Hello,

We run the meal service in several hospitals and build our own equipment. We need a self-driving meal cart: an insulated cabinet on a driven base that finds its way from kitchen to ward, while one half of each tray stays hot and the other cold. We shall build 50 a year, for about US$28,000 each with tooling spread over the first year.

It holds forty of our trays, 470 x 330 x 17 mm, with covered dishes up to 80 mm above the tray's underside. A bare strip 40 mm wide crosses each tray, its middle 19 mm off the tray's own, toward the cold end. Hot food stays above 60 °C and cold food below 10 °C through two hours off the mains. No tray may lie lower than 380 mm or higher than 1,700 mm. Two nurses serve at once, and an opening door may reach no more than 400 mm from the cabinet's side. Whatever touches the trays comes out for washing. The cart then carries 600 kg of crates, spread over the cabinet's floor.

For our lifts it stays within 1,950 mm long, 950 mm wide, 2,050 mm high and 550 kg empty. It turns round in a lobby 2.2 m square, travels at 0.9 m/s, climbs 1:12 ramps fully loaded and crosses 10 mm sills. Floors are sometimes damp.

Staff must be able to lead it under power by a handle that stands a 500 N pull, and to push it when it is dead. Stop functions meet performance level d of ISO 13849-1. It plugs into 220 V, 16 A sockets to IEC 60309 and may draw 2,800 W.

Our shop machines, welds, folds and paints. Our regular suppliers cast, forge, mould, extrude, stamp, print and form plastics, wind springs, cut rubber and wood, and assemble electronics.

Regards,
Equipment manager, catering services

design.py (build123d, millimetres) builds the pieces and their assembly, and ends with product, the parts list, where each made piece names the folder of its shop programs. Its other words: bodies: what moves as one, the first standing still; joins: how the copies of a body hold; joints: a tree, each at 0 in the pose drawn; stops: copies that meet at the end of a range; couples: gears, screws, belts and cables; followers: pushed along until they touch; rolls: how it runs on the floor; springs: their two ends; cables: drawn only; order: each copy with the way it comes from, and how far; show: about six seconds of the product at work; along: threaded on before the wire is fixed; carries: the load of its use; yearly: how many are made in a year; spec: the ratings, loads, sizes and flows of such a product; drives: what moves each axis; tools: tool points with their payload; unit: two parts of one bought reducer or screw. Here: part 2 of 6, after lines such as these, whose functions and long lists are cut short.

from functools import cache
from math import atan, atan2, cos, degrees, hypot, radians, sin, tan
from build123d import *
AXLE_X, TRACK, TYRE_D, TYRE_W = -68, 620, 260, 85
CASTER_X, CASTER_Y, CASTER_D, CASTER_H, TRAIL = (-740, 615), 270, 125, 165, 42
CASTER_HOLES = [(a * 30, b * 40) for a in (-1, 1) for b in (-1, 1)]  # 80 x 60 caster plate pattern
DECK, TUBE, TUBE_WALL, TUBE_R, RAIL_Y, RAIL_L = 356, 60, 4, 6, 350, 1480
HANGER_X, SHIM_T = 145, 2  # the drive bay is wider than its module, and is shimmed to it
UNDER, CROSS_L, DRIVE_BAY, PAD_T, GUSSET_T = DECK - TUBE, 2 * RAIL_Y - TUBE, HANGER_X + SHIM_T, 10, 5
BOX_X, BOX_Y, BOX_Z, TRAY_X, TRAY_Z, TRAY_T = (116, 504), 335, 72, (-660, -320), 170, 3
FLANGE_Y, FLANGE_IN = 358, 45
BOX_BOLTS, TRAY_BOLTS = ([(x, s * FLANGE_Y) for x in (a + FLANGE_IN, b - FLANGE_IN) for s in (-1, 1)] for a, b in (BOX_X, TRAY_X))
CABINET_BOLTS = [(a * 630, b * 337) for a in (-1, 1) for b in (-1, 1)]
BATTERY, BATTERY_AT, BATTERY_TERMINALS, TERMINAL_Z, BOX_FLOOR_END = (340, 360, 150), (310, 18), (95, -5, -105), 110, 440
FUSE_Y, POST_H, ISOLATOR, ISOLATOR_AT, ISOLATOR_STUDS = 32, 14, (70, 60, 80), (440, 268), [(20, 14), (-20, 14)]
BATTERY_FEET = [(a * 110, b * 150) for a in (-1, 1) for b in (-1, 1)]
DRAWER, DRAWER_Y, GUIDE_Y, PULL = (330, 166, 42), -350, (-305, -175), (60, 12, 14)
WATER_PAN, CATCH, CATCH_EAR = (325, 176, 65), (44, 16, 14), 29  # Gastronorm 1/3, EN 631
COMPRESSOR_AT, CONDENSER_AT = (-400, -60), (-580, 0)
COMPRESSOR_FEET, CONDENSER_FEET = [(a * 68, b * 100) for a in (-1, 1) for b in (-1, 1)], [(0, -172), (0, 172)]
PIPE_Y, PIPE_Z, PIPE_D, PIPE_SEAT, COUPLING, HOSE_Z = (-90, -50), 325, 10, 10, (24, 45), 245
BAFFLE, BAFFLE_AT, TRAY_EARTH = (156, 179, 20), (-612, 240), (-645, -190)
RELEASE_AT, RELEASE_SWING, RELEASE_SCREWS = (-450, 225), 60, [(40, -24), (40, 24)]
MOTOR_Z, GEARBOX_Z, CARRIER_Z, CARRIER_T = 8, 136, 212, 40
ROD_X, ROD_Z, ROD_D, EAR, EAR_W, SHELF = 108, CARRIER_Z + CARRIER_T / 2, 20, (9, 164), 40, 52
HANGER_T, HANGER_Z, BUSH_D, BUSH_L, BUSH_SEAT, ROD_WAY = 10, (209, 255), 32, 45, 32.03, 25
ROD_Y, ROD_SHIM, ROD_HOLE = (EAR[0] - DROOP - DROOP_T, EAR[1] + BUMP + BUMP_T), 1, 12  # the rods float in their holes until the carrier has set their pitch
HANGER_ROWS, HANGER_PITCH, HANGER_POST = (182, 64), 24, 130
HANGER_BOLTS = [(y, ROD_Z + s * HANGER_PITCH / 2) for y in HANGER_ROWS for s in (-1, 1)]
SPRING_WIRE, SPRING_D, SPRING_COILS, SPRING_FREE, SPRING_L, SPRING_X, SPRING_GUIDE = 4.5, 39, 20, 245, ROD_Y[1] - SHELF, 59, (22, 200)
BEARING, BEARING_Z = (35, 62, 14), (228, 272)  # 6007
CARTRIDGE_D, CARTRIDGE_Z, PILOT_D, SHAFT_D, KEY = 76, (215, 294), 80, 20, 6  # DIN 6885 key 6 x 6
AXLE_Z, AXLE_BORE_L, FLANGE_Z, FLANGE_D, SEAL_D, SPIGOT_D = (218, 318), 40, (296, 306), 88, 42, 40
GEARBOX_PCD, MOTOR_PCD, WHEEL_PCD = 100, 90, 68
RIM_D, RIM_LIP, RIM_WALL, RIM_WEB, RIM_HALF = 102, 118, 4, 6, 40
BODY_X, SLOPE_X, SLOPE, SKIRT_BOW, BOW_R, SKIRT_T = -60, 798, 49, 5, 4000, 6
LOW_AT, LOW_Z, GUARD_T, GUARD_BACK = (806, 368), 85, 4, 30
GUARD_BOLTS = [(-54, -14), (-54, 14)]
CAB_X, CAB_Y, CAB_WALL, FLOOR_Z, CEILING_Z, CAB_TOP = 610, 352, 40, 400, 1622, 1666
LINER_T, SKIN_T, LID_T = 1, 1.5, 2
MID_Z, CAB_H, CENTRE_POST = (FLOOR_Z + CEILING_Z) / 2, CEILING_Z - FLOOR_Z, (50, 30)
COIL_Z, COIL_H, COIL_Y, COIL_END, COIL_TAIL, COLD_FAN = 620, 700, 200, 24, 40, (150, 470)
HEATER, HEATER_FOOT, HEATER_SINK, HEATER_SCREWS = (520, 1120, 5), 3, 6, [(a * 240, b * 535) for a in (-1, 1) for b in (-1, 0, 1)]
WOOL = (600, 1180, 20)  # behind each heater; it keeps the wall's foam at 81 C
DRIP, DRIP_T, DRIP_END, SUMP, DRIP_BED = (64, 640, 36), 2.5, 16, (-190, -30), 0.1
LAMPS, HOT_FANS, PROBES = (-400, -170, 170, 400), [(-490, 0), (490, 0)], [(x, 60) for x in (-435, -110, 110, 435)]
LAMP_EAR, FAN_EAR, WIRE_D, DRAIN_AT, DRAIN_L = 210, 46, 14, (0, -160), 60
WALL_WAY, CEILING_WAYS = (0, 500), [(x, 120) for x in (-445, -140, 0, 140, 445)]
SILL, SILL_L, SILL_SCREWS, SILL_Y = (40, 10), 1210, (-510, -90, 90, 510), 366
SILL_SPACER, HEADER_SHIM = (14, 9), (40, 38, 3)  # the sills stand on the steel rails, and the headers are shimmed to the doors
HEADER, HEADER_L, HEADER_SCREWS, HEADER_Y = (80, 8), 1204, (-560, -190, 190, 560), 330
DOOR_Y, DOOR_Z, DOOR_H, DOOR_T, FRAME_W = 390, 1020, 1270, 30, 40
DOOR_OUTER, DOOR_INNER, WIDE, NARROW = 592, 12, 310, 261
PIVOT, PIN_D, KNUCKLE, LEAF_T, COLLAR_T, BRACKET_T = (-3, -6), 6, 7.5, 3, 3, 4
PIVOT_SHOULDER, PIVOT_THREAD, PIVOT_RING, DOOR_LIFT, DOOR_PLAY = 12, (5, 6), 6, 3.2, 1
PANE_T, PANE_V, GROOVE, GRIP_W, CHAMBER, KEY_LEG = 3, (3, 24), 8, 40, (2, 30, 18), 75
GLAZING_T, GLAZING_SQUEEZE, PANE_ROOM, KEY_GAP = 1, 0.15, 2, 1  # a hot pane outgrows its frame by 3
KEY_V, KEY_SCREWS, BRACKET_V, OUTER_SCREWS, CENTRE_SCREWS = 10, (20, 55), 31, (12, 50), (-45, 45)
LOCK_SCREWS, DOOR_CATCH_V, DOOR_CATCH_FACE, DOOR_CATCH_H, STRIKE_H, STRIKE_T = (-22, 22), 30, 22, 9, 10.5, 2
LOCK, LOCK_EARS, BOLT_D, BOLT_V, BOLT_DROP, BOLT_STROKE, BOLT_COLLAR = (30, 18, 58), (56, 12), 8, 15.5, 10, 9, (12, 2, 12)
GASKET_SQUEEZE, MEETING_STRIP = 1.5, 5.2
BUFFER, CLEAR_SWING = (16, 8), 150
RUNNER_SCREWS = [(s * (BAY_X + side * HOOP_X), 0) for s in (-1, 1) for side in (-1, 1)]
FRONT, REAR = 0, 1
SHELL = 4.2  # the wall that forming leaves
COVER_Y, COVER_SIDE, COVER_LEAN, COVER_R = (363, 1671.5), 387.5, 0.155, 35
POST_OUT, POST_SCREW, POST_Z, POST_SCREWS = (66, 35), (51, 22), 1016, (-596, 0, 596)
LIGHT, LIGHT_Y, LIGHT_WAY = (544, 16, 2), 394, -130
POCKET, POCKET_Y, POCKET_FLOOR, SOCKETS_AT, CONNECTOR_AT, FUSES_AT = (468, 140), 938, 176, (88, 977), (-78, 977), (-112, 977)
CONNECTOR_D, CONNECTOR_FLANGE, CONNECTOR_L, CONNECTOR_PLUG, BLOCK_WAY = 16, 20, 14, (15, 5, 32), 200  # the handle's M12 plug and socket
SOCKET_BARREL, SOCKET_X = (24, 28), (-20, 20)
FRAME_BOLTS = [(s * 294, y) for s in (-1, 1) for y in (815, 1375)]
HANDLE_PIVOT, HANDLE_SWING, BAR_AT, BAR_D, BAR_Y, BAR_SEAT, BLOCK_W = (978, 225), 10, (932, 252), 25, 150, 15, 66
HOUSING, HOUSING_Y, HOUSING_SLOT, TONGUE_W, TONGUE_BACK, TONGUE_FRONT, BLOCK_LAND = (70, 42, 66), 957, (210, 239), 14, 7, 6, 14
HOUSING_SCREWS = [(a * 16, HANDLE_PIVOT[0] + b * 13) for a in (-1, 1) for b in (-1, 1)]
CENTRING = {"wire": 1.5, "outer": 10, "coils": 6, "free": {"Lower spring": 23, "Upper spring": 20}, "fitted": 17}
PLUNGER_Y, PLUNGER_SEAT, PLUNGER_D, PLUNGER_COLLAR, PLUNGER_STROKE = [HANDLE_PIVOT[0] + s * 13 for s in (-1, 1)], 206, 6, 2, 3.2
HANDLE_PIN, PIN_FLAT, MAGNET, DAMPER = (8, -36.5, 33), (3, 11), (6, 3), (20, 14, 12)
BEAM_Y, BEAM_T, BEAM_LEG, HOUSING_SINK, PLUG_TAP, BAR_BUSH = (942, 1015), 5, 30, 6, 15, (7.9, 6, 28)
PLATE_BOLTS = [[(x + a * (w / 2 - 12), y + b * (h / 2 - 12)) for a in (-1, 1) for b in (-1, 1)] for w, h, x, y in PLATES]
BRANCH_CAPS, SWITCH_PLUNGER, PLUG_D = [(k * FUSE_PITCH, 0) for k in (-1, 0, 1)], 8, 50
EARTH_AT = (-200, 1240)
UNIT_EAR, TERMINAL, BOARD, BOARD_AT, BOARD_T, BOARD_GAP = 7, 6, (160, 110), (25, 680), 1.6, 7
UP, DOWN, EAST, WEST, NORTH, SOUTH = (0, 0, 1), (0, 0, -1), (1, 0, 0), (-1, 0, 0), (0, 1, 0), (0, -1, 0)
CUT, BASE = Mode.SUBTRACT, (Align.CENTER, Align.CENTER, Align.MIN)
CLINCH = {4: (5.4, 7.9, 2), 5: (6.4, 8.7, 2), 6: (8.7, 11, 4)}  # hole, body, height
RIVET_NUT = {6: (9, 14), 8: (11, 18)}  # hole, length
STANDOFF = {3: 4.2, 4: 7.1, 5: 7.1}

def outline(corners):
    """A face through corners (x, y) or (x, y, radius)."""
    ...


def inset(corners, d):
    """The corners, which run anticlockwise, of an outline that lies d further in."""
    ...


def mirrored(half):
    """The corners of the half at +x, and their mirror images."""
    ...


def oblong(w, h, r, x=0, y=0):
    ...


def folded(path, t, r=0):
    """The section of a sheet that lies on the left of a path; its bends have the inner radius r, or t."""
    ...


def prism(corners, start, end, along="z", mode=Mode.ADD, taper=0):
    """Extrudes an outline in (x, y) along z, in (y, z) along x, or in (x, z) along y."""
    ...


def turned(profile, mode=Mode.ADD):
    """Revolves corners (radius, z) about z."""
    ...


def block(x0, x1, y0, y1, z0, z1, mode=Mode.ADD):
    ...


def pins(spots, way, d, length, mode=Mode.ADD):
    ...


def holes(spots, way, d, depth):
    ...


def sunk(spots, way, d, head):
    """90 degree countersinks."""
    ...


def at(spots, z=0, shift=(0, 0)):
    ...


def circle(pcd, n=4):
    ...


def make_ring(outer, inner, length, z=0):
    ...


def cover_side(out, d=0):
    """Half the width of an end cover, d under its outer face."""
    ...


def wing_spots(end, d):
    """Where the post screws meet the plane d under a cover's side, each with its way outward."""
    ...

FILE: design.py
def make_handle_socket():
    """M12, twelve poles, IEC 61076-2-101; z = 0 is the beam's face."""
    r, flange = CONNECTOR_D / 2, CONNECTOR_FLANGE / 2
    with BuildPart() as p:
        turned([(0, -CONNECTOR_L), (r, -CONNECTOR_L), (r, 0), (flange, 0), (flange, 3), (6, 3), (6, CONNECTOR_L), (0, CONNECTOR_L)])
    return p.part


def make_handle_plug():
    d, start, end = CONNECTOR_PLUG
    with BuildPart() as p:
        turned([(0, CONNECTOR_L), (6, CONNECTOR_L), (6, start), (d / 2, start), (d / 2, end, 1), (0, end)])
    return p.part


def housing_plans():
    """Its outline and its slot."""
    return oblong(HOUSING[0], HOUSING[2], 4, y=POCKET_FLOOR + HOUSING[2] / 2), oblong(TONGUE_W + 0.4, HOUSING_SLOT[1] - HOUSING_SLOT[0], 5.2, y=sum(HOUSING_SLOT) / 2)


def make_handle_housing():
    (w, h, depth), (y, z) = HOUSING, HANDLE_PIVOT
    with BuildPart() as p:
        for plan, mode in zip(housing_plans(), (Mode.ADD, CUT)):
            prism(plan, HOUSING_Y, HOUSING_Y + h, "y", mode)
        holes([(-w / 2, y, z)], EAST, HANDLE_PIN[0] + 0.05, w)
        holes([(w / 2, y, z)], WEST, DAMPER[0] + 0.05, DAMPER[1])
        cages = [(0, height, POCKET_FLOOR) for height in PLUNGER_Y]
        holes(cages, UP, PLUNGER_D + 0.1, z - POCKET_FLOOR)
        holes(cages, UP, CENTRING["outer"] + 0.2, PLUNGER_SEAT - POCKET_FLOOR)
        holes(cages, UP, 12, PLUG_TAP)
        holes(at(HOUSING_SCREWS, POCKET_FLOOR), UP, 5.5, depth)
        holes(at(HOUSING_SCREWS, POCKET_FLOOR + depth), DOWN, 10, HOUSING_SINK)
        holes([(-w / 2, y + s * 15, z) for s in (-1, 1)], EAST, 3, 10)
    return p.part


def block_top(z):
    swing = radians(HANDLE_SWING)
    return HANDLE_PIVOT[0] - (HANDLE_PIVOT[0] - HOUSING_Y) / cos(swing) - abs(z - HANDLE_PIVOT[1]) * tan(swing), z


HANDLE_PROFILE = [block_top(186), (930, 186, 8), (878, 202, 6), (878, 244, 6), (912, 278, 4), (*block_top(278), 4), *[block_top(HANDLE_PIVOT[1] + s * BLOCK_LAND) for s in (1, -1)]]


def handle_tongue():
    """The plungers bear on its flat back, above and below the pivot."""
    (y, z), root = HANDLE_PIVOT, HOUSING_Y - 12
    return [(y + 18, z - TONGUE_BACK, 1), (root, z - TONGUE_BACK), (root, z + TONGUE_FRONT), (y - 10, z + TONGUE_FRONT, 20), (y + 2, z + 9, 9), (y + 18, z + 1, 2)]


def make_handle_block():
    with BuildPart() as p:
        prism(HANDLE_PROFILE, -BLOCK_W / 2, BLOCK_W / 2, "x")
        prism(handle_tongue(), -TONGUE_W / 2, TONGUE_W / 2, "x")
        holes([(-BLOCK_W, *BAR_AT)], EAST, BAR_D + 0.05, 2 * BLOCK_W)
        holes([(-BLOCK_W, *HANDLE_PIVOT)], EAST, HANDLE_PIN[0] - 0.03, 2 * BLOCK_W)
        holes([(0, BAR_AT[0], POCKET_FLOOR)], UP, 8, BAR_AT[1] - POCKET_FLOOR)
        holes([(-BLOCK_W / 2, BAR_AT[0], BLOCK_WAY)], EAST, 6, BLOCK_W / 2)
    return p.part


def make_centring_spring():
    return make_ring(CENTRING["outer"], CENTRING["outer"] - 2 * CENTRING["wire"], CENTRING["fitted"])


PLUNGER_NOSE, SPRING_SEAT = HANDLE_PIVOT[1] - TONGUE_BACK - PLUNGER_SEAT, PLUNGER_SEAT - PLUNGER_COLLAR - CENTRING["fitted"]


def plunger_profile():
    """From its tail, which meets the plug at the end of the stroke, to its nose; z = 0 is the seat of its cage."""
    r, collar, tail = PLUNGER_D / 2, CENTRING["outer"] / 2, SPRING_SEAT + PLUNGER_STROKE - PLUNGER_SEAT
    return [(r - 0.5, tail), (r, tail + 0.5), (r, -PLUNGER_COLLAR), (collar, -PLUNGER_COLLAR), (collar, 0), (r, 0), (r, PLUNGER_NOSE - 1.5), (0.5, PLUNGER_NOSE)]


def make_plunger():
    profile = plunger_profile()
    with BuildPart() as p:
        turned([(0, profile[0][1]), *profile, (0, PLUNGER_NOSE)])
    return p.part


def make_handle_pin():
    """It carries the sensor's magnet in one end, and turns the damper by a flat on the other."""
    d, start, end = HANDLE_PIN
    with BuildPart() as p:
        turned([(0, start), (d / 2 - 0.3, start), (d / 2, start + 0.3), (d / 2, end - 0.5), (d / 2 - 0.5, end), (0, end)])
        holes([(0, 0, start)], UP, MAGNET[0] + 0.05, MAGNET[1])
        block(PIN_FLAT[0], d, -d, d, end - PIN_FLAT[1], end, CUT)
    return p.part


def make_damper(rotor):
    d, length, hub = DAMPER
    with BuildPart() as p:
        if rotor:
            add(make_ring(hub, HANDLE_PIN[0] + 0.04, length - 2.2, 0.1))
            block(PIN_FLAT[0] + 0.02, hub / 2 - 1.5, -3, 3, 1.5, length - 2.1)
        else:
            pins([(0, 0, 0)], UP, d, length)
            holes([(0, 0, 0)], UP, hub + 0.1, length - 1.9)
    return p.part


def make_bar():
    with BuildPart() as p:
        add(make_ring(BAR_D, BAR_D - 4, 2 * (BAR_Y + BAR_SEAT), -BAR_Y - BAR_SEAT))
        holes([(0, 0, 0)], EAST, 8, BAR_D)
    return p.part


def make_end_block():
    with BuildPart() as p:
        prism([(-18, -17, 4), (22, -17, 4), (48, -11, 6), (48, 11, 6), (22, 17, 4), (-18, 17, 4)], 0, 36)
        chamfer(p.edges().group_by(Axis.Z)[-1], 1.5)
        holes([(0, 0, 0)], UP, BAR_D + 0.2, BAR_SEAT)
        holes([(0, 0, 0)], UP, BAR_D - 4, 24)
        holes([(35, 0, 36)], DOWN, 10, 24)
        block(0, 35, -4, 4, BAR_SEAT, 24, CUT)
    return p.part


def make_steering_button():
    with BuildPart() as p:
        turned([(0, -20), (4.93, -20), (4.93, 0), (6.5, 0), (6.5, 1.5), (4, 1.5), (4, 4, 1), (0, 4)])
    return p.part


def make_light_pipe():
    with BuildPart() as p:
        turned([(0, 0), (1.45, 0), (1.45, 9.5), (2, 9.5), (2, 10.5, 0.8), (0, 10.5)])
    return p.part


def make_handle_sensor():
    with BuildPart() as p:
        pins([(0, 0, 0)], UP, 20, 9)
        prism(oblong(38, 10, 4), 0, 3)
        holes([(s * 15, 0, 0) for s in (-1, 1)], UP, 3.2, 3)
        holes([(0, 0, 0)], UP, 9, 2)
    return p.part


def make_sockets():
    """Two feed-through sockets, RJ45 and USB-A, on one flange."""
    with BuildPart() as p:
        prism(oblong(76, 28, 3), 0, 4)
        pins([(x, 0, 0) for x in SOCKET_X], DOWN, *SOCKET_BARREL)
        for x, (w, h, depth) in zip(SOCKET_X, ((12, 11, 16), (12.5, 5.1, 10))):
            block(x - w / 2, x + w / 2, -h / 2, h / 2, 4 - depth, 4, CUT)
    return p.part


def make_light():
    with BuildPart() as p:
        prism(oblong(*LIGHT[:2], 3), 0, LIGHT[2])
    return p.part


def make_plug():
    """IEC 60309, 16 A, 2 poles and earth; its mouth is at +z."""
    with BuildPart() as p:
        turned([(0, -82), (12, -82), (20, -70, 3), (21, -40), (PLUG_D / 2, -36), (PLUG_D / 2, 22), (28, 24), (28, 30), (23.5, 30), (23.5, 70), (21, 70), (21, 34), (0, 34)])
        pins(at(circle(17.5, 3), 34), UP, 5, 32)
    return p.part


def make_clip(d, height, width):
    """A spring clip whose jaws hold a round of d at that height; the round lies along y."""
    with BuildPart() as p:
        prism(folded([(-d / 2 - 1.5, height + d / 4), (-d / 2 - 1.5, 0), (d / 2 + 1.5, 0), (d / 2 + 1.5, height + d / 4)], 1.5), -width / 2, width / 2, "y")
        holes([(0, 0, 0)], UP, 3.4, 1.5)
    return p.part


def make_gland():
    with BuildPart() as p:
        turned([(0, -14), (10, -14), (10, 0), (15, 0), (15, 34, 4), (0, 34)])
        pins([(0, 0, 17)], SOUTH, 21, 30)
        holes([(0, 0, -14)], UP, 14, 40)
        holes([(0, 3, 17)], SOUTH, 13, 33)
    return p.part


# ---------------------------------------------------------------- doors

def pane_grooves(mouth, floor):
    """Corners along an edge that rises in v, with a groove for each pane and its glazing channel."""
    return [corner for v in PANE_V for low, high in [(v - GLAZING_T, v + PANE_T + GLAZING_T)] for corner in ((mouth, low), (floor, low), (floor, high), (mouth, high))]


DART_GROOVE = [(8.3, DOOR_T), (8.3, 28.6), (9.2, 28.6), (9.2, 25), (4.8, 25), (4.8, 28.6), (5.7, 28.6), (5.7, DOOR_T)]
FRAME_SECTION = [(0, 0, 0.8), (FRAME_W, 0, 0.8), *pane_grooves(FRAME_W, FRAME_W - GROOVE), (FRAME_W, DOOR_T, 0.8), *DART_GROOVE, (0, DOOR_T, 0.8)]
FRAME_VOIDS = [[(CHAMBER[0], CHAMBER[0]), (CHAMBER[1], CHAMBER[0]), (CHAMBER[1], CHAMBER[2]), (CHAMBER[0], CHAMBER[2])],
               [(2, 20), (30, 20), (30, 28), (11, 28), (11, 23), (2, 23)], [(32, 9), (38, 9), (38, 21), (32, 21)]]
GRIP_SECTION = [(0, 21), (24, 21, 4), (24, 8), (21, 3, 1), (21, 0, 0.8), (GRIP_W, 0, 0.8), *pane_grooves(GRIP_W, GRIP_W - GROOVE), (GRIP_W, DOOR_T, 0.8), (0, DOOR_T),
                (0, PANE_V[1] + PANE_T + 0.7), (-6, PANE_V[1] + PANE_T + 0.7), (-6, PANE_V[1] - 0.7), (0, PANE_V[1] - 0.7)]
GRIP_VOIDS = [[(2, 23), (26, 23), (26, 9), (38, 9), (38, 21), (30, 21), (30, 28), (2, 28)]]
GLAZED_H = DOOR_H - 2 * FRAME_W


def make_frame_bar(length, rail=False):
    with BuildPart() as p:
        prism(FRAME_SECTION, -length / 2, length / 2)
        for void in FRAME_VOIDS:
            prism(void, -length / 2, length / 2, mode=CUT)
        prism([(0, -length / 2), (50, 50 - length / 2), (50, length / 2 - 50), (0, length / 2)], -1, DOOR_T + 1, "y", Mode.INTERSECT)
        if rail:
            holes([(0, KEY_V, s * (length / 2 - u)) for s in (-1, 1) for u in KEY_SCREWS], EAST, 4.5, CHAMBER[0])
    return p.part


def make_grip():
    with BuildPart() as p:
        prism(GRIP_SECTION, -GLAZED_H / 2 + 0.1, GLAZED_H / 2 - 0.1)
        prism(GRIP_VOIDS[0], -GLAZED_H / 2, GLAZED_H / 2, mode=CUT)
    return p.part


def make_corner_key():
    """The screws draw it against the frame's outer wall; the gap on its other faces takes up the extrusion's scatter, and is filled with adhesive."""
    a, b = CHAMBER[0] + 0.05, CHAMBER[1] - KEY_GAP
    with BuildPart() as p:
        prism([(a, a, 1), (KEY_LEG, a, 3), (KEY_LEG, b, 3), (b, b), (b, KEY_LEG, 3), (a, KEY_LEG, 3)], -7.5, 7.5)
        holes([(u, a, 0) for u in KEY_SCREWS], NORTH, 4, 16)
    return p.part


def pane_size(width, beyond=0):
    """A pane, or what lies so far beyond its edges."""
    seat = GROOVE - GLAZING_T - PANE_ROOM + beyond
    return width - 2 * FRAME_W - GRIP_W + 2 * seat, GLAZED_H + 2 * seat


def make_pane(width):
    with BuildPart() as p:
        prism(oblong(*pane_size(width), 2), 0, PANE_T)
    return p.part


def make_glazing(width):
    """A rubber channel wrapped round a pane. It seals the pane's edges, and its sponge back centres the pane and lets it grow."""
    wall = GLAZING_T + GLAZING_SQUEEZE
    with BuildPart() as p:
        prism(oblong(*pane_size(width, PANE_ROOM + GLAZING_T), 0), -wall, PANE_T + wall)
        prism(oblong(*pane_size(width), 0), 0, PANE_T, mode=CUT)
        prism(oblong(*pane_size(width, PANE_ROOM + GLAZING_T - GROOVE), 0), -wall, PANE_T + wall, mode=CUT)
    return p.part


def make_gasket(width):
    """At its free size: the cabinet squeezes it, and its strip meets that of the other door of the pair. Both are hollow, and drawn solid"""
    free = DOOR_Y - CAB_Y + GASKET_SQUEEZE
    with BuildPart() as p:
        block(width - 2, width + MEETING_STRIP, DOOR_T, free, 2 - DOOR_H / 2, DOOR_H / 2 - 2)
        for u0, u1, v0, v1 in ((2, 12, DOOR_T, free), (5.5, 8.5, 28.6, DOOR_T), (5, 9, 26.5, 28.6)):
            prism(oblong(width - 2 * u0, DOOR_H - 2 * u0, 0, width / 2), v0, v1, "y")
            prism(oblong(width - 2 * u1, DOOR_H - 2 * u1, 0, width / 2), v0, v1, "y", CUT)
    return p.part


def make_leaf():
    x, y = PIVOT
    with BuildPart() as p:
        with BuildSketch():
            add(outline([(x + 3, y), (6, 3, 3), (66, 3, 4), (66, 16.5, 4), (0, 16.5, 6), (x - 3, y)]))
            with Locations(PIVOT):
                Circle(KNUCKLE)
        extrude(amount=LEAF_T / 2, both=True)
        holes(at([(u, KEY_V) for u in KEY_SCREWS], -LEAF_T), UP, 4.5, 2 * LEAF_T)
        holes(at([PIVOT], -LEAF_T), UP, PIN_D + 0.05, 2 * LEAF_T)
    return p.part


CENTRE_PIVOT = DOOR_INNER + PIVOT[0]


def make_pivot_bracket(double, top=False):
    """Its origin is on the line of the pivots. A sill's bracket has pressed pins, and a header's is tapped for shoulder screws."""
    k, back = KNUCKLE, BRACKET_V + 9
    with BuildPart() as p:
        if double:
            prism(mirrored([(CENTRE_PIVOT + k, -k, k - 0.5), (CENTRE_PIVOT + k, 8, 3), (62, 8, 4), (62, back, 4)]), -BRACKET_T / 2, BRACKET_T / 2)
        else:
            prism([(-k, -k, k - 0.5), (k, -k, k - 0.5), (k, 8, 3), (62, 8, 4), (62, back, 4), (-k, back, 4)], -BRACKET_T / 2, BRACKET_T / 2)
        holes([(x, 0, -BRACKET_T) for x in ((-CENTRE_PIVOT, CENTRE_PIVOT) if double else (0,))], UP, PIVOT_THREAD[0] if top else PIN_D - 0.03, 2 * BRACKET_T)
        holes([(x, BRACKET_V, -BRACKET_T) for x in (CENTRE_SCREWS if double else OUTER_SCREWS)], UP, 4.5, 2 * BRACKET_T)
    return p.part


def pin_profile():
    r, top = PIN_D / 2, COLLAR_T + LEAF_T
    return [(r - 0.3, -BRACKET_T), (r, 0.3 - BRACKET_T), (r, 0), (PIN_D, 0), (PIN_D, COLLAR_T), (r, COLLAR_T), (r, top - 0.5), (r - 0.5, top)]


def make_pivot_pin():
    with BuildPart() as p:
        turned([(0, -BRACKET_T), *pin_profile(), (0, pin_profile()[-1][1])])
    return p.part


def make_pivot_screw(shoulder=PIVOT_SHOULDER):
    """Goes up through a door's top leaf once the door stands on its pin, so that each door is hung by itself. A longer one carries each pawl."""
    (d, length), r = PIVOT_THREAD, PIN_D / 2 - 0.01
    with BuildPart() as p:
        turned([(0, -length), (d / 2, -length), (d / 2, 0), (r, 0), (r, shoulder), (5, shoulder), (5, shoulder + 4.5, 0.5), (0, shoulder + 4.5)])
        prism(circle(3.5, 6), shoulder + 2, shoulder + 4.5, mode=CUT)
    return p.part


def make_strike():
    """When the door is shut its upright leg lies between the catch's poles and the lock's bolt; the slots set it, and with it the gasket's squeeze."""
    face = DOOR_CATCH_FACE - KEY_V
    with BuildPart() as p:
        prism(folded([(-8, 0), (face, 0), (face, STRIKE_H)], STRIKE_T), -28, 28, "x")
        with BuildSketch(), GridLocations(KEY_SCREWS[1] - KEY_SCREWS[0], 0, 2, 1):
            SlotOverall(6.5, 4.5, rotation=90)
        extrude(amount=STRIKE_T, mode=CUT)
    return p.part


def make_door_catch():
    with BuildPart() as p:
        prism(oblong(*LOCK_EARS, 2, y=DOOR_CATCH_V), -2, 0)
        block(-16, 16, DOOR_CATCH_FACE, DOOR_Y - CAB_Y - 0.5, -DOOR_CATCH_H, 0)
        holes([(x, DOOR_CATCH_V, 0) for x in LOCK_SCREWS], DOWN, 3.4, 2)
    return p.part

def make_lock():
    """Stands on the header, whose underside is z = 0. With no current its bolt is down."""
    (w, depth, h), (collar, thick, seat), base = LOCK, BOLT_COLLAR, HEADER[1]
    with BuildPart() as p:
        prism(oblong(w, depth, 2), base, base + h)
        prism(oblong(*LOCK_EARS, 2), base, base + 2)
        holes([(0, 0, base)], UP, BOLT_D + 0.1, h - 8)
        holes([(0, 0, seat)], UP, collar + 0.2, thick + BOLT_STROKE)
        holes([(x, 0, base) for x in LOCK_SCREWS], UP, 3.4, 2)
    return p.part


def make_bolt():
    """Drops 6.5 mm over the strike's leg; a door that is pushed shut lifts it by its bevel."""
    r, (collar, thick, seat) = BOLT_D / 2, BOLT_COLLAR
    with BuildPart() as p:
        pins([(0, 0, -BOLT_DROP)], UP, BOLT_D, 50)
        pins([(0, 0, seat)], UP, collar, thick)
        prism([(-r - 0.5, -BOLT_DROP), (r - 0.5, -BOLT_DROP), (-r - 0.5, BOLT_D - BOLT_DROP)], -r, r, "x", CUT)
    return p.part


def make_buffer():
    d, h = BUFFER
    with BuildPart() as p:
        turned([(0, 0), (d / 2, 0), (d / 2, h, h - 1), (0, h)])
    return p.part


# Each door of the near side: hinge edge, the way it runs, width. The far side is the same, turned half round.
LEAVES = [(-DOOR_OUTER, 1, WIDE), (-DOOR_INNER, -1, NARROW), (DOOR_INNER, 1, NARROW), (DOOR_OUTER, -1, WIDE)]
PIVOT_Y, OUTER_PIVOT = DOOR_Y - PIVOT[1], DOOR_OUTER - PIVOT[0]
BRACKET_SPOTS = [(x, BRACKET_V - PIVOT_Y) for x in (*[s * (OUTER_PIVOT - u) for s in (-1, 1) for u in OUTER_SCREWS], *CENTRE_SCREWS)]
LOCK_X = [x + way * (width - sum(KEY_SCREWS) / 2) for x, way, width in LEAVES]


def make_sill():
    y = -CAB_Y - 0.3
    with BuildPart() as p:
        prism([(y - SILL[0], 0), (y, 0), (y, SILL[1]), (y - SILL[0], SILL[1])], -SILL_L / 2, SILL_L / 2, "x")
        holes(at(BRACKET_SPOTS), UP, 4, SILL[1])
        holes([(x, -SILL_Y, 0) for x in SILL_SCREWS], UP, 6.6, SILL[1])
        sunk([(x, -SILL_Y, SILL[1]) for x in SILL_SCREWS], DOWN, 6.6, 13.5)
    return p.part


def make_header():
    with BuildPart() as p:
        block(-HEADER_L / 2, HEADER_L / 2, -DOOR_Y - 2, HEADER[0] - DOOR_Y - 2, 0, HEADER[1])
        holes(at(BRACKET_SPOTS), UP, 4, HEADER[1])
        holes([(x + u, v - DOOR_Y, 0) for x in LOCK_X for u in LOCK_SCREWS for v in (DOOR_CATCH_V, BOLT_V)], UP, 3, HEADER[1])
        holes([(x, DOOR_CATCH_V - DOOR_Y, 0) for x in LOCK_X], UP, 9, HEADER[1])
        holes([(x, BOLT_V - DOOR_Y, 0) for x in LOCK_X], UP, BOLT_D + 0.5, HEADER[1])
        holes([(x, -HEADER_Y, 0) for x in HEADER_SCREWS], UP, 5.5, HEADER[1])
    return p.part


def make_shim(size, spots, hole):
    """Drawn at its mean thickness; it is picked from a set in steps of 0.5."""
    with BuildPart() as p:
        prism(oblong(*size[:2], 2), 0, size[2])
        holes(at(spots), UP, hole, size[2])
    return p.part


def make_header_shim():
    return make_shim(HEADER_SHIM, [(0, 0)], 6)


# ---------------------------------------------------------------- chassis

def tube(w, h, wall, r, start, end, along):
    prism(oblong(w, h, r), start, end, along)
    prism(inset(oblong(w, h, r), wall), start, end, along, CUT)


def make_rail(side):
    spots = lambda bolts, z: [(x, y - side * RAIL_Y, z) for x, y in bolts if y * side > 0]
    with BuildPart() as p:
        tube(TUBE, TUBE, TUBE_WALL, TUBE_R, BODY_X - RAIL_L / 2, BODY_X + RAIL_L / 2, "x")
        holes(spots(CABINET_BOLTS, TUBE / 2), DOWN, RIVET_NUT[8][0], TUBE_WALL)
        holes(spots([(x, side * SILL_Y) for x in SILL_SCREWS], TUBE / 2), DOWN, RIVET_NUT[6][0], TUBE_WALL)
        holes(spots(BOX_BOLTS + TRAY_BOLTS, -TUBE / 2), UP, RIVET_NUT[8][0], TUBE_WALL)
    return p.part


def make_rivet_nut(d):  # without the bulge that setting raises behind the wall
    hole, length = RIVET_NUT[d]
    with BuildPart() as p:
        turned([(d / 2, -length), (hole / 2 + 0.02, -length), (hole / 2 + 0.02, 0), (d / 2 + 0.2, 0), (d / 2 + 0.2, -TUBE_WALL), (d / 2, -TUBE_WALL)])
    return p.part


def make_tube_cap():
    with BuildPart() as p:
        prism(oblong(TUBE - 1, TUBE - 1, TUBE_R), 0, 3)
        prism(inset(oblong(TUBE, TUBE, TUBE_R), TUBE_WALL - 0.02), -15, 0)
        prism(inset(oblong(TUBE, TUBE, TUBE_R + 2), TUBE_WALL + 2), -15, 0, mode=CUT)
    return p.part


def hanger_holes(middles, z):
    """A pair of bolts for each hanger; their heads pass the tube's far wall."""
    for way, d in ((-1, 9), (1, 15)):
        holes([(way * TUBE / 2, y + s * HANGER_PITCH / 2, z) for y in middles for s in (-1, 1)], (-way, 0, 0), d, TUBE_WALL)


def make_hanger_post():
    with BuildPart() as p:
        tube(TUBE, TUBE, TUBE_WALL, TUBE_R, -HANGER_POST, 0, "z")
        hanger_holes([0], TYRE_D / 2 + HANGER_ROWS[1] - UNDER)
    return p.part


def make_cross_member(drive):
    with BuildPart() as p:
        tube(TUBE, TUBE, TUBE_WALL, TUBE_R, -CROSS_L / 2, CROSS_L / 2, "y")
        if drive:
            hanger_holes((-ROD_Z, ROD_Z), TYRE_D / 2 + HANGER_ROWS[0] - DECK + TUBE / 2)
        else:
            holes([(0, EARTH_AT[0], -TUBE / 2)], UP, 4, TUBE_WALL)
        holes([(0, 0, -TUBE / 2)], UP, 6.5, TUBE_WALL)
    return p.part


def make_caster_post():
    with BuildPart() as p:
        tube(TUBE, TUBE, TUBE_WALL, TUBE_R, 0, UNDER - CASTER_H - PAD_T, "z")
    return p.part


def make_caster_pad():
    with BuildPart() as p:
        prism(oblong(90, 110, 8), 0, PAD_T)
        holes(at(CASTER_HOLES), UP, 8, PAD_T)
        holes([(0, 0, 0)], UP, 20, PAD_T)
    return p.part


def make_gusset():
    with BuildPart() as p:
        prism([(-133, 0, 6), (-76, -57, 6), (-19, 0, 6), (-76, 57, 6)], 0, GUSSET_T)
        holes(at(GUARD_BOLTS), UP, 5, GUSSET_T)
    return p.part


def make_guard():
    top, foot, x = UNDER - GUSSET_T, LOW_Z - GUARD_T, -GUARD_BACK - GUARD_T
    with BuildPart() as p:
        prism(folded([(-68, top - GUARD_T), (x, top - GUARD_T), (x, foot), (24, foot)], GUARD_T), -31, 31, "y")
        prism(oblong(50, 28, 3, y=LOW_Z + 32), x - 1, x + GUARD_T, "x", CUT)
        prism([(-100, -32), (4, -32), (24, -20, 10), (24, 20, 10), (4, 32), (-100, 32)], 0, 400, mode=Mode.INTERSECT)
        holes(at(GUARD_BOLTS, top), DOWN, 5.5, GUARD_T)
        holes([(x, s * 20, LOW_Z + 70) for s in (-1, 1)], EAST, 4.5, GUARD_T)
    return p.part


def make_low_scanner():
    with BuildPart() as p:
        prism(oblong(2 * GUARD_BACK, 2 * GUARD_BACK, 5), 48, 88)
        holes([(-GUARD_BACK, s * 20, 70) for s in (-1, 1)], EAST, 4, 9)
    return p.part


def make_low_hood():
    with BuildPart() as p:
        turned([(0, 1), (18, 1, 3), (23, 42), (27, 44), (27, 48), (0, 48)])
    return p.part


def hung_tray(x, bottom):
    edge = FLANGE_Y + 20
    path = [(-edge, UNDER - TRAY_T), (-BOX_Y, UNDER - TRAY_T), (-BOX_Y, bottom), (BOX_Y, bottom), (BOX_Y, UNDER - TRAY_T), (edge, UNDER - TRAY_T)]
    prism(folded(path, TRAY_T), *x, "x")


CATCH_AT = (BATTERY_AT[0], DRAWER_Y + DRAWER[1] + CATCH[1] / 2)
CATCH_SCREWS = [(CATCH_AT[0] + s * CATCH_EAR, CATCH_AT[1]) for s in (-1, 1)]
ISOLATOR_SCREWS = [(ISOLATOR_AT[0] + s * (ISOLATOR[0] / 2 + UNIT_EAR), ISOLATOR_AT[1]) for s in (-1, 1)]


def make_battery_box():
    with BuildPart() as p:
        hung_tray(BOX_X, BOX_Z)
        block(BATTERY_AT[0] - DRAWER[0] / 2 - 3, BATTERY_AT[0] + DRAWER[0] / 2 + 3, -BOX_Y - 1, 25 - BOX_Y, BOX_Z, BOX_Z + 80, CUT)
        prism(oblong(2 * (BOX_X[1] - BOX_FLOOR_END), BATTERY[1] + 8, 8, BOX_X[1], BATTERY_AT[1]), BOX_Z, BOX_Z + TRAY_T, mode=CUT)
        holes(at(CATCH_SCREWS + ISOLATOR_SCREWS, BOX_Z), UP, 4, TRAY_T)
        holes(at(BOX_BOLTS, UNDER), DOWN, 9, TRAY_T)
        holes(at(BATTERY_FEET, BOX_Z, BATTERY_AT), UP, 6.6, TRAY_T)
    return p.part


def make_cooling_tray():
    with BuildPart() as p:
        hung_tray(TRAY_X, TRAY_Z)
        for y in (-255, 255):
            prism(oblong(240, 80, 20, sum(TRAY_X) / 2 + 20, y), TRAY_Z, TRAY_Z + TRAY_T, mode=CUT)
        holes(at(TRAY_BOLTS, UNDER), DOWN, 9, TRAY_T)
        holes(at(COMPRESSOR_FEET, TRAY_Z, COMPRESSOR_AT) + at(CONDENSER_FEET, TRAY_Z, CONDENSER_AT), UP, CLINCH[6][0], TRAY_T)
        holes([(RELEASE_AT[0] + x, -BOX_Y, RELEASE_AT[1] + z) for x, z in RELEASE_SCREWS], NORTH, CLINCH[6][0], TRAY_T)
        holes(at([TRAY_EARTH], TRAY_Z), UP, 4, TRAY_T)
    return p.part


def make_baffle():
    """Closes the tray beside the condenser, so that the air it blows aft can't return to its intake. The harness passes the window."""
    w, h, foot = BAFFLE
    with BuildPart() as p:
        prism(folded([(-foot, 0), (0, 0), (0, h)], SKIN_T), -w / 2, w / 2, "y")
        prism(oblong(92, 26, 10, y=UNDER - 11 - TRAY_Z - TRAY_T), -SKIN_T, 0, "x", CUT)
    return p.part


def make_release_base():
    """The lever that frees both brakes of a dead cart, just inside the skirt's left edge. It goes over centre, and then hangs in view."""
    stops = [Vector(-24, 12), Vector(-24, -12).rotate(Axis.Z, RELEASE_SWING)]
    with BuildPart() as p:
        prism(oblong(90, 70, 5, 10), 0, 3)
        turned([(0, 0), (6, 0), (6, 18.1), (10, 18.1), (10, 21), (0, 21)])
        pins(stops, UP, 8, 18)
        block(25, 55, -14, 14, 0, 22)
        holes(at(RELEASE_SCREWS), UP, 6.6, 3)
    return p.part


def make_release_lever():
    with BuildPart() as p:
        pins([(0, 0, 3.1)], UP, 32, 14.9)
        prism(oblong(140, 16, 6, -70), 6, 18)
        holes([(0, 0, 3)], UP, 12.1, 16)
    return p.part


def pan(w, h, depth, t):
    """A sheet on z = 0 with four sides folded up."""
    for width, length, along in ((w, h, "y"), (h, w, "x")):
        prism(folded([(-width / 2, depth), (-width / 2, 0), (width / 2, 0), (width / 2, depth)], t), 2.5 * t - length / 2, length / 2 - 2.5 * t, along)


def make_drawer():
    """Carries the water pan."""
    with BuildPart() as p:
        pan(*DRAWER, LINER_T)
    return p.part


def make_drawer_pull():
    w, reach, h = PULL
    with BuildPart() as p:
        prism(folded([(0, -h), (0, 0), (-reach, 0)], SKIN_T), -w / 2, w / 2, "x")
    return p.part


def make_water_pan():
    w, length, h = WATER_PAN
    with BuildPart() as p:
        for d, mode in ((0, Mode.ADD), (0.7, CUT)):
            loft([Plane.XY.offset(z) * outline(inset(oblong(w, length, 32), rim + d)) for z, rim in ((d, 20), (h, 12.5))], ruled=True, mode=mode)
        extrude(Plane.XY.offset(h - 1) * (outline(oblong(w, length, 12)) - outline(inset(oblong(w, length, 32), 13))), 1)
    return p.part


def make_catch():
    """Its poles are the drawer's end stop, and hold it shut."""
    w, depth, h = CATCH
    with BuildPart() as p:
        Box(w, depth, h, align=BASE)
        prism(oblong(2 * CATCH_EAR + 12, depth - 4, 3), 0, 2)
        holes([(s * CATCH_EAR, 0, 0) for s in (-1, 1)], UP, 4.5, 2)
    return p.part


def make_drawer_guide():
    half = (GUIDE_Y[1] - GUIDE_Y[0]) / 2
    with BuildPart() as p:
        prism(folded([(-10, DRAWER[2] + 0.5), (0, DRAWER[2] + 0.5), (0, 0), (19, 0)], SKIN_T), -half, half, "y")
    return p.part


PLUS_SPOT = (BATTERY[0] / 2 + POST_H, BATTERY_TERMINALS[0], TERMINAL_Z)


def make_battery():
    with BuildPart() as p:
        prism(oblong(*BATTERY[:2], 8), 0, BATTERY[2])
        pins([(BATTERY[0] / 2, y, TERMINAL_Z) for y in BATTERY_TERMINALS], EAST, 24, POST_H)
        holes([PLUS_SPOT], WEST, 8, 12)
        holes(at(BATTERY_FEET), UP, 6, 14)
    return p.part


def make_isolator():
    w, depth, h = ISOLATOR
    with BuildPart() as p:
        prism(oblong(w, depth, 4), 0, h)
        prism(oblong(w + 4 * UNIT_EAR, depth * 0.6, 3), 0, 2)
        pins(at(ISOLATOR_STUDS, h), UP, 18, TERMINAL)
        holes([(s * (w / 2 + UNIT_EAR), 0, 0) for s in (-1, 1)], UP, 4.5, 2)
    return p.part


def make_fuse_block():
    """Bolts onto the battery's plus post."""
    with BuildPart() as p:
        block(-12, 12, -FUSE_Y, FUSE_Y, 0, 3)
        with Locations((0, -FUSE_Y, 1.5), (0, FUSE_Y, 1.5)):
            Box(24, 22, 25)
        holes([(0, 0, 0)], UP, 8.5, 3)
    return p.part


def make_compressor():
    with BuildPart() as p:
        pins([(0, -130, 75)], NORTH, 116, 260)
        fillet(p.edges().filter_by(GeomType.CIRCLE), 25)
        for y in (-100, 100):
            block(-78, 78, y - 12, y + 12, 0, 3)
            block(-30, 30, y - 12, y + 12, 3, 30)
        block(-25, 25, 128, 150, 55, 95)
        holes(at(COMPRESSOR_FEET), UP, 6.6, 3)
    return p.part


def make_condenser():
    with BuildPart() as p:
        block(-35, 25, -160, 160, 0, 160)
        block(-20, 20, -184, 184, 0, 3)
        for y in (-80, 80):
            block(25, 63, y - 70, y + 70, 10, 150)
            with Locations(Plane(origin=(63, y, 80), z_dir=WEST)):
                add([make_ring(d, d - 14, 30) for d in (64, 86, 108, 130)], mode=CUT)
        for z in range(12, 156, 12):
            block(-35, -29, -150, 150, z, z + 5, CUT)
        holes(at(CONDENSER_FEET), UP, 6.6, 3)
    return p.part


COUPLING_Z = (PIPE_Z, COIL_Z - COIL_TAIL)
PIPE_L = COUPLING_Z[1] + 2 * PIPE_SEAT - COUPLING[1] - PIPE_Z


def make_pipe():
    """Pushed up through the finished floor, into the coupling on one of the evaporator's tails."""
    return make_ring(PIPE_D, PIPE_D - 2, PIPE_L)


def make_coupling():
    """Each nut swages a ferrule onto its tube, so that no flame comes near the foam; z = 0 is the floor of the upper seat."""
    d, length = COUPLING
    with BuildPart() as p:
        pins([(0, 0, PIPE_SEAT)], DOWN, d - 8, length)
        for z in (PIPE_SEAT - length, PIPE_SEAT - 14):
            prism(circle(d, 6), z, z + 14)
        holes([(0, 0, 0), (0, 0, PIPE_SEAT - length)], UP, PIPE_D, PIPE_SEAT)
        holes([(0, 0, 0)], DOWN, PIPE_D - 2, length)
    return p.part


def make_caster_plate():
    with BuildPart() as p:
        prism(oblong(85, 105, 10), -5, 0)
        pins([(0, 0, -5)], DOWN, 70, 9)
        pins([(0, 0, -14)], DOWN, 20, 9)
        pins([(0, 0, -23)], DOWN, 34, 3)
        holes(at(CASTER_HOLES), DOWN, 9, 5)
    return p.part


def make_caster_fork():
    axle = CASTER_D / 2 - CASTER_H
    with BuildPart() as p:
        pins([(0, 0, -14)], DOWN, 76, 8.9)
        for y in (-32, 28):
            prism([(-26, -20), (30, -20), (TRAIL + 20, axle - 6, 12), (TRAIL - 2, axle - 22, 12), (-12, -55, 20)], y, y + 4, "y")
        pins([(TRAIL, -37, axle)], NORTH, 15, 74)
        holes([(0, 0, -14)], DOWN, 20.1, 9)
    return p.part


def make_caster_wheel():
    r = CASTER_D / 2
    side = [(7.55, 27.9), (15, 27.9), (17, 13), (42, 13), (45, 24), (r - 2.5, 25, 7)]
    with BuildPart() as p:
        turned([*[(x, -z, *rest) for x, z, *rest in side], (r, -6), (r, 6), *side[::-1]])
    return p.part


# ---------------------------------------------------------------- drive module but for the wheel

def make_hanger():
    y0, y1 = ROD_Y[0] - HANGER_T, ROD_Y[1] + HANGER_T
    with BuildPart() as p:
        prism(folded([(ROD_X - 22, y0), (HANGER_X, y0), (HANGER_X, y1), (SPRING_X - 22, y1)], HANGER_T), HANGER_Z[0] - ROD_Z, HANGER_Z[1] - ROD_Z)
        holes([(ROD_X, y0, 0)], NORTH, ROD_HOLE, y1 - y0)
        holes([(SPRING_X, y1, 0)], SOUTH, 10.5, HANGER_T)
        holes([(HANGER_X, y, z - ROD_Z) for y, z in HANGER_BOLTS], WEST, 8, HANGER_T)
    return p.part


def make_hanger_shim():
    return make_shim((HANGER_Z[1] - HANGER_Z[0], 20, SHIM_T), [(s * HANGER_PITCH / 2, 0) for s in (-1, 1)], 9)


GUIDE_L, ROD_TAP = ROD_Y[1] - ROD_Y[0] - ROD_SHIM, 22


def make_spring_guide():
    d, length = SPRING_GUIDE
    with BuildPart() as p:
        pins([(0, 0, 0)], DOWN, d, length)
        holes([(0, 0, 0)], DOWN, 10, ROD_TAP)
    return p.part


def make_guide_rod():
    r = ROD_D / 2
    with BuildPart() as p:
        turned([(0, 0), (r - 1, 0), (r, 1), (r, GUIDE_L - 1), (r - 1, GUIDE_L), (0, GUIDE_L)])
        holes([(0, 0, 0)], UP, 10, ROD_TAP)
        holes([(0, 0, GUIDE_L)], DOWN, 10, ROD_TAP)
    return p.part


CARRIER_PLAN = mirrored([(46, -46, 9), (46, EAR[0], 9), (ROD_X + EAR_W / 2, EAR[0], 3), (ROD_X + EAR_W / 2, EAR[1], 3), (ROD_X - EAR_W / 2, EAR[1], 3), (ROD_X - EAR_W / 2, SHELF, 9)])
SHOULDER = CARRIER_Z + 8


def make_carrier():
    with BuildPart() as p:
        prism(CARRIER_PLAN, CARRIER_Z, CARRIER_Z + CARRIER_T)
        holes([(0, 0, CARRIER_Z)], UP, CARTRIDGE_D, CARRIER_T)
        holes([(0, 0, CARRIER_Z)], UP, PILOT_D + 0.05, SHOULDER - CARRIER_Z)
        holes(at(circle(GEARBOX_PCD), CARRIER_Z), UP, 6.6, CARRIER_T)
        holes([(s * x, EAR[1], ROD_Z) for x in (ROD_X, SPRING_X) for s in (-1, 1)], SOUTH, ROD_WAY, EAR[1] + 10)
        for y, way in zip(EAR, (NORTH, SOUTH)):
            holes([(s * ROD_X, y, ROD_Z) for s in (-1, 1)], way, BUSH_SEAT, BUSH_L)
    return p.part


def cartridge_profiles():
    """Outside and inside, each from the gearbox end."""
    (z0, z1), seat, r = CARTRIDGE_Z, BEARING[1] / 2 - 0.01, CARTRIDGE_D / 2 + 0.02
    land, top = (BEARING_Z[0] + BEARING[2], BEARING_Z[1]), CARRIER_Z + CARRIER_T
    return ([(PILOT_D / 2 - 0.2, z0), (PILOT_D / 2 - 0.2, SHOULDER), (r, SHOULDER), (r, top), (r - 1, top + 2), (r - 1, z1 - 1), (r - 2, z1)],
            [(seat + 1, z0), (seat, z0 + 1), (seat, land[0]), (28, land[0]), (28, land[1]), (seat, land[1]), (seat, z1 - 1), (seat + 1, z1)])


def make_cartridge():
    outside, inside = cartridge_profiles()
    with BuildPart() as p:
        turned(outside + inside[::-1])
    return p.part


def axle_profiles():
    (z0, z1), r, seat = AXLE_Z, BEARING[0] / 2, BEARING_Z[1] + BEARING[2]
    return ([(r - 1.2, z0), (r, z0 + 1.2), (r, BEARING_Z[0] - 1.5), (r - 1.2, BEARING_Z[0] - 1.5), (r - 1.2, BEARING_Z[0] + 1.5), (r + 0.005, BEARING_Z[0] + 1.5), (r + 0.005, seat),
             (SEAL_D / 2 - 1, seat), (SEAL_D / 2, seat + 1), (SEAL_D / 2, FLANGE_Z[0]), (FLANGE_D / 2, FLANGE_Z[0]), (FLANGE_D / 2, FLANGE_Z[1]), (SPIGOT_D / 2 - 0.03, FLANGE_Z[1]),
             (SPIGOT_D / 2 - 0.03, z1 - 1), (SPIGOT_D / 2 - 1, z1)],
            [(SHAFT_D / 2 + 0.5, z0), (SHAFT_D / 2, z0 + 0.5), (SHAFT_D / 2, z0 + AXLE_BORE_L), (13.5, z0 + AXLE_BORE_L), (13.5, z1)])


KEYWAY = SHAFT_D / 2 + 2.8


def make_axle():
    outside, inside = axle_profiles()
    with BuildPart() as p:
        turned(outside + inside[::-1])
        block(0, KEYWAY, -KEY / 2, KEY / 2, AXLE_Z[0], AXLE_Z[0] + AXLE_BORE_L, CUT)
        holes(at(circle(WHEEL_PCD), FLANGE_Z[0]), UP, 8, FLANGE_Z[1] - FLANGE_Z[0])
    return p.part


def rim_profiles(outer):
    """Outside and inside of a rim half, from its web."""
    r, lip, depth = RIM_D / 2, RIM_LIP / 2, abs(TRACK / 2 + (RIM_HALF if outer else -RIM_HALF) - FLANGE_Z[1] - RIM_WEB)
    return ([(r - 1, 0), (r, 1), (r, depth - 4), (lip, depth - 4), (lip, depth - 1), (lip - 1, depth)],
            [(SPIGOT_D / 2, 0), (SPIGOT_D / 2, RIM_WEB), (r - RIM_WALL, RIM_WEB), (r - RIM_WALL, depth - 2), (r - RIM_WALL + 2, depth)])


def make_rim(outer):
    outside, inside = rim_profiles(outer)
    with BuildPart() as p:
        turned(outside + inside[::-1])
        holes(at(circle(WHEEL_PCD)), UP, 8.5, RIM_WEB)
    return p.part


def make_tyre():
    r, w, bead = TYRE_D / 2, TYRE_W / 2, RIM_HALF - 2  # the rims stretch its bore by 5 and squeeze each bead by 2
    side = [(RIM_D / 2 - 2.5, bead), (RIM_LIP / 2 + 2, bead), (78, w, 30), (r - 5, w, 26), (r - 1, 13), (r - 5, 13), (r - 5, 10), (r - 0.6, 10), (r, 1.5), (r - 4, 1.5)]
    with BuildPart() as p:
        turned([*[(x, -z, *rest) for x, z, *rest in side], *side[::-1]])
        for s in (-1, 1):
            with BuildPart(mode=Mode.PRIVATE) as sipe:
                prism([(r, s * 17), (r - 7, s * 17), (r - 14, s * 31), (r - 27, s * 40), (r - 27, s * 45), (r, s * 45)], -1.8, 1.8, "y")
            with PolarLocations(0, 36):
                add(sipe.part, mode=CUT)
    return p.part


def make_bearing(outer):
    bore, d, w = BEARING
    with BuildPart() as p:
        turned([(22, 0.3), (27, 0.3), (27, 0), (d / 2, 0), (d / 2, w), (27, w), (27, w - 0.3), (22, w - 0.3)] if outer else [(bore / 2, 0), (21.95, 0), (21.95, w), (bore / 2, w)])
    return p.part


def make_key():
    with BuildPart() as p:
        prism(oblong(KEY - 0.02, 28, 2.9, y=CARRIER_Z + 23), SHAFT_D / 2 - 3.5, SHAFT_D / 2 + 2.5, "x")
    return p.part


SUN_Z, COLLAR_X, COLLAR_Z = GEARBOX_Z + 34, 15, GEARBOX_Z + 11


def make_gearbox():
    with BuildPart() as p:
        prism(oblong(80, 80, 8), GEARBOX_Z, GEARBOX_Z + 20)
        pins([(0, 0, GEARBOX_Z)], UP, PILOT_D, CARTRIDGE_Z[0] - 0.5 - GEARBOX_Z)
        prism(oblong(90, 90, 9), CARRIER_Z - 12, CARRIER_Z)
        holes([(0, 0, GEARBOX_Z)], UP, 70.05, 4)
        holes([(0, 0, GEARBOX_Z)], UP, 30.1, 100)
        holes([(0, 0, SUN_Z)], UP, 60.1, 30.1)
        holes([(0, 0, GEARBOX_Z)], UP, 54, COLLAR_Z + 8 - GEARBOX_Z)
        holes([(COLLAR_X, 0, COLLAR_Z)], NORTH, 10, 40)
        holes(at(circle(GEARBOX_PCD), CARRIER_Z), DOWN, 6, 12)
        holes(at(circle(MOTOR_PCD), GEARBOX_Z), UP, 5, 14)
    return p.part


def make_gearbox_input():
    """A slit collar that clamps the motor's shaft."""
    with BuildPart() as p:
        turned([(9.5, COLLAR_Z - 6), (24, COLLAR_Z - 6), (24, COLLAR_Z + 6), (15, COLLAR_Z + 6), (15, SUN_Z), (9.5, SUN_Z)])
        block(0, 25, -0.75, 0.75, COLLAR_Z - 6, SUN_Z, CUT)
        holes([(COLLAR_X, 0, COLLAR_Z)], NORTH, 5.5, 25)
        holes([(COLLAR_X, 6, COLLAR_Z)], NORTH, 9, 25)
        holes([(COLLAR_X, 0, COLLAR_Z)], SOUTH, 5, 25)
    return p.part


def make_gearbox_output():
    r = SHAFT_D / 2 - 0.01
    with BuildPart() as p:
        turned([(0, SUN_Z + 0.1), (30, SUN_Z + 0.1), (30, SUN_Z + 30), (15, SUN_Z + 30), (15, AXLE_Z[0] - 2), (r, AXLE_Z[0] - 2), (r, CARRIER_Z + 39), (r - 1, CARRIER_Z + 40), (0, CARRIER_Z + 40)])
        prism(oblong(KEY, 28.02, 2.9, y=CARRIER_Z + 23), SHAFT_D / 2 - 3.5, SHAFT_D, "x", CUT)
    return p.part


def make_motor():
    with BuildPart() as p:
        prism(mirrored([(24, -40), (24, -24, 6), (40, -24), (40, 24), (24, 24, 6), (24, 40)]), MOTOR_Z + 22, GEARBOX_Z - 10)
        prism(oblong(80, 80, 8), GEARBOX_Z - 10, GEARBOX_Z)
        pins([(0, 0, MOTOR_Z)], UP, 66, 22)
        pins([(0, 0, GEARBOX_Z)], UP, 70, 3)
        pins([(0, 39, 100), (0, 39, 50)], NORTH, 20, 16)
        block(-85, -39, -4, 4, 38, 44)
        holes([(0, 0, GEARBOX_Z + 3)], DOWN, 19.1, 15)
        holes([(0, 0, GEARBOX_Z - 12)], DOWN, 42.1, 60.2)
        holes(at(circle(MOTOR_PCD), GEARBOX_Z), DOWN, 5.5, 10)
    return p.part


def make_rotor():
    with BuildPart() as p:
        turned([(0, GEARBOX_Z - 72.1), (21, GEARBOX_Z - 72.1), (21, GEARBOX_Z - 12.1), (9.5, GEARBOX_Z - 12.1), (9.5, GEARBOX_Z + 30), (0, GEARBOX_Z + 30)])
    return p.part


def make_locknut():
    with BuildPart() as p:
        turned([(17.5, 0), (26, 0), (26, 5.5), (21.5, 8), (17.5, 8)])
        with PolarLocations(26, 4):
            Box(4, 5, 16, mode=CUT)
    return p.part


# ---------------------------------------------------------------- cabinet

PAN_X, PAN_DEPTH = CAB_X - SKIN_T, FLOOR_Z - DECK - LID_T
FLOOR_WAYS = [(0, y) for y in PIPE_Y]
LAMP_SCREWS, FAN_SCREWS = [(x, s * LAMP_EAR) for x in LAMPS for s in (-1, 1)], [(x, y + s * FAN_EAR) for x, y in HOT_FANS for s in (-1, 1)]
CEILING_SCREWS, HEADER_NUTS = LAMP_SCREWS + FAN_SCREWS + PROBES, [(x, s * HEADER_Y) for x in HEADER_SCREWS for s in (-1, 1)]
PILOT = 3.2


def deck_ways(top, z, depth, drain=16.2):
    """Holes through the ceiling, or through the floor, which is drawn upside down."""
    holes(at(CEILING_WAYS, z) if top else [(x, -y, z) for x, y in FLOOR_WAYS], UP, WIRE_D, depth)
    if not top:
        holes([(DRAIN_AT[0], -DRAIN_AT[1], z)], UP, drain, depth)


def make_deck_pan(top):  # the pans' corners are welded shut with the cabinet; drawn open
    with BuildPart() as p:
        pan(2 * PAN_X, 2 * CAB_Y, PAN_DEPTH, LINER_T)
        deck_ways(top, 0, LINER_T, 13)
        if top:
            holes(at(CEILING_SCREWS), UP, PILOT, LINER_T)
        else:
            holes(at(RUNNER_SCREWS), UP, CLINCH[4][0], LINER_T)
    return p.part


def make_deck_skin(top):
    with BuildPart() as p:
        ear = [(PAN_X, 300, 5), (PAN_X + 36, 300, 5), (PAN_X + 36, CAB_Y, 5)]
        prism(oblong(2 * PAN_X, 2 * CAB_Y, 2) if top else mirrored([*[(x, -y, r) for x, y, r in ear[::-1]], *ear]), PAN_DEPTH, PAN_DEPTH + LID_T)
        deck_ways(top, PAN_DEPTH, LID_T)
        holes(at(HEADER_NUTS if top else CABINET_BOLTS, PAN_DEPTH), UP, CLINCH[5][0] if top else 9, LID_T)
    return p.part


def foam(w, h, depth):
    block(LINER_T - w / 2, w / 2 - LINER_T, LINER_T - h / 2, h / 2 - LINER_T, LINER_T, depth)


def make_deck_foam(top):
    with BuildPart() as p:
        foam(2 * PAN_X, 2 * CAB_Y, PAN_DEPTH)
        chamfer(p.edges().group_by(Axis.Z)[0], 1.5)
        deck_ways(top, 0, PAN_DEPTH)
        if top:
            holes(at(CEILING_SCREWS), UP, 5, 12)
            holes(at(HEADER_NUTS, PAN_DEPTH), DOWN, 10, 9)
        else:
            holes([(DRAIN_AT[0], -DRAIN_AT[1], LINER_T)], UP, 28.2, 2)
            holes(at(RUNNER_SCREWS), UP, 9, 7)
    return p.part


def make_bush(length, bore=11):
    """The cabinet's cable bushes are filled with sealing mastic round their wires, which is left out"""
    r = WIRE_D / 2
    with BuildPart() as p:
        turned([(bore / 2, -length), (r, -length), (r, -1.5), (r + 0.25, -1.5), (r + 0.25, 0), (10, 0), (10, 2, 1), (bore / 2, 2, 1)])
    return p.part


DRAIN_PROFILE = [(7.5, -DRAIN_L), (8, 0.5 - DRAIN_L), (8, -2), (14, -2), (14, 0)]


def make_drain():
    with BuildPart() as p:
        turned([(6.5, -DRAIN_L), *DRAIN_PROFILE, (6.5, 0)])
    return p.part


@cache
def drip_body(d):
    """The drip tray, mouth down on z = 0, d outside its hollow face. Its floor falls from both ends to the sump."""
    w, length, depth, lean = DRIP[0] - 2 * DRIP_T, DRIP[1] - 2 * DRIP_T, DRIP[2] - DRIP_T, radians(5)
    end = DRIP[1] / 2 + 10
    with BuildPart() as p:
        loft([Plane.XY.offset(z) * outline(inset(oblong(w, length, 12), z * tan(lean) - d / cos(lean))) for z in (-12, DRIP[2] + 1)], ruled=True)
        prism(inset([(-end, -20), (end, -20), (end, DRIP_END), (SUMP[1], depth, 100), (SUMP[0], depth, 100), (-end, DRIP_END)], -d), -w, w, "x", Mode.INTERSECT)
        fillet([e for e in p.edges() if e.bounding_box().min.Z > 0 and (e.bounding_box().size.X < 20 or abs(e.center().Y) > end - 30)], 4 + d)
    return p.part


def make_drip_tray():
    """Lies under the evaporator and the edges of both duct panels, bedded in sealant round the drain."""
    floor = DRIP[2] - DRIP_T
    with BuildPart() as p:
        add(drip_body(DRIP_T))
        add(drip_body(0), mode=CUT)
        split(bisect_by=Plane.XY)
        holes(at(FLOOR_WAYS, floor), UP, WIRE_D, DRIP_T)
        holes(at([DRAIN_AT], floor), UP, 13, DRIP_T)
    return p.part


def make_wall_pan():
    with BuildPart() as p:
        pan(2 * CAB_Y, CAB_H, CAB_WALL - SKIN_T, LINER_T)
        holes(at(HEATER_SCREWS), UP, CLINCH[5][0], LINER_T)
        holes(at([WALL_WAY]), UP, WIRE_D, LINER_T)
    return p.part

def make_wall_wool():
    with BuildPart() as p:
        prism(oblong(*WOOL[:2], 0), LINER_T, LINER_T + WOOL[2])
        holes(at(HEATER_SCREWS), UP, 10, 6)
        holes(at([WALL_WAY]), UP, WIRE_D, CAB_WALL)
    return p.part


def make_wall_foam():
    with BuildPart() as p:
        foam(2 * CAB_Y, CAB_H, CAB_WALL - SKIN_T)
        chamfer(p.edges().group_by(Axis.Z)[0], 1.5)
        prism(oblong(*WOOL[:2], 0), LINER_T, LINER_T + WOOL[2], mode=CUT)
        holes(at([WALL_WAY]), UP, WIRE_D, CAB_WALL)
        holes(at(FRAME_BOLTS, CAB_WALL - SKIN_T, (0, -MID_Z)), DOWN, 12, 11)
    return p.part


def make_wall_skin(end):
    tip = POST_OUT[end]
    with BuildPart() as p:
        path = mirrored([(cover_side(-SKIN_T, SHELL), -SKIN_T), (cover_side(tip, SHELL), tip)])
        prism(folded(path[2:] + path[:2], SKIN_T), COVER_Y[0], CAB_TOP, "y")
        holes(at(PLATE_BOLTS[end]), DOWN, STANDOFF[5], SKIN_T)
        holes(at([WALL_WAY], 0, (0, MID_Z)), DOWN, WIRE_D, SKIN_T)
        if end == FRONT:
            holes(at(FRAME_BOLTS), DOWN, CLINCH[6][0], SKIN_T)
        else:
            holes(at([EARTH_AT]), DOWN, 4, SKIN_T)
        for spot, way in wing_spots(end, SHELL + SKIN_T + 0.5):
            holes([spot], way, CLINCH[4][0], SKIN_T + 1)
    return p.part
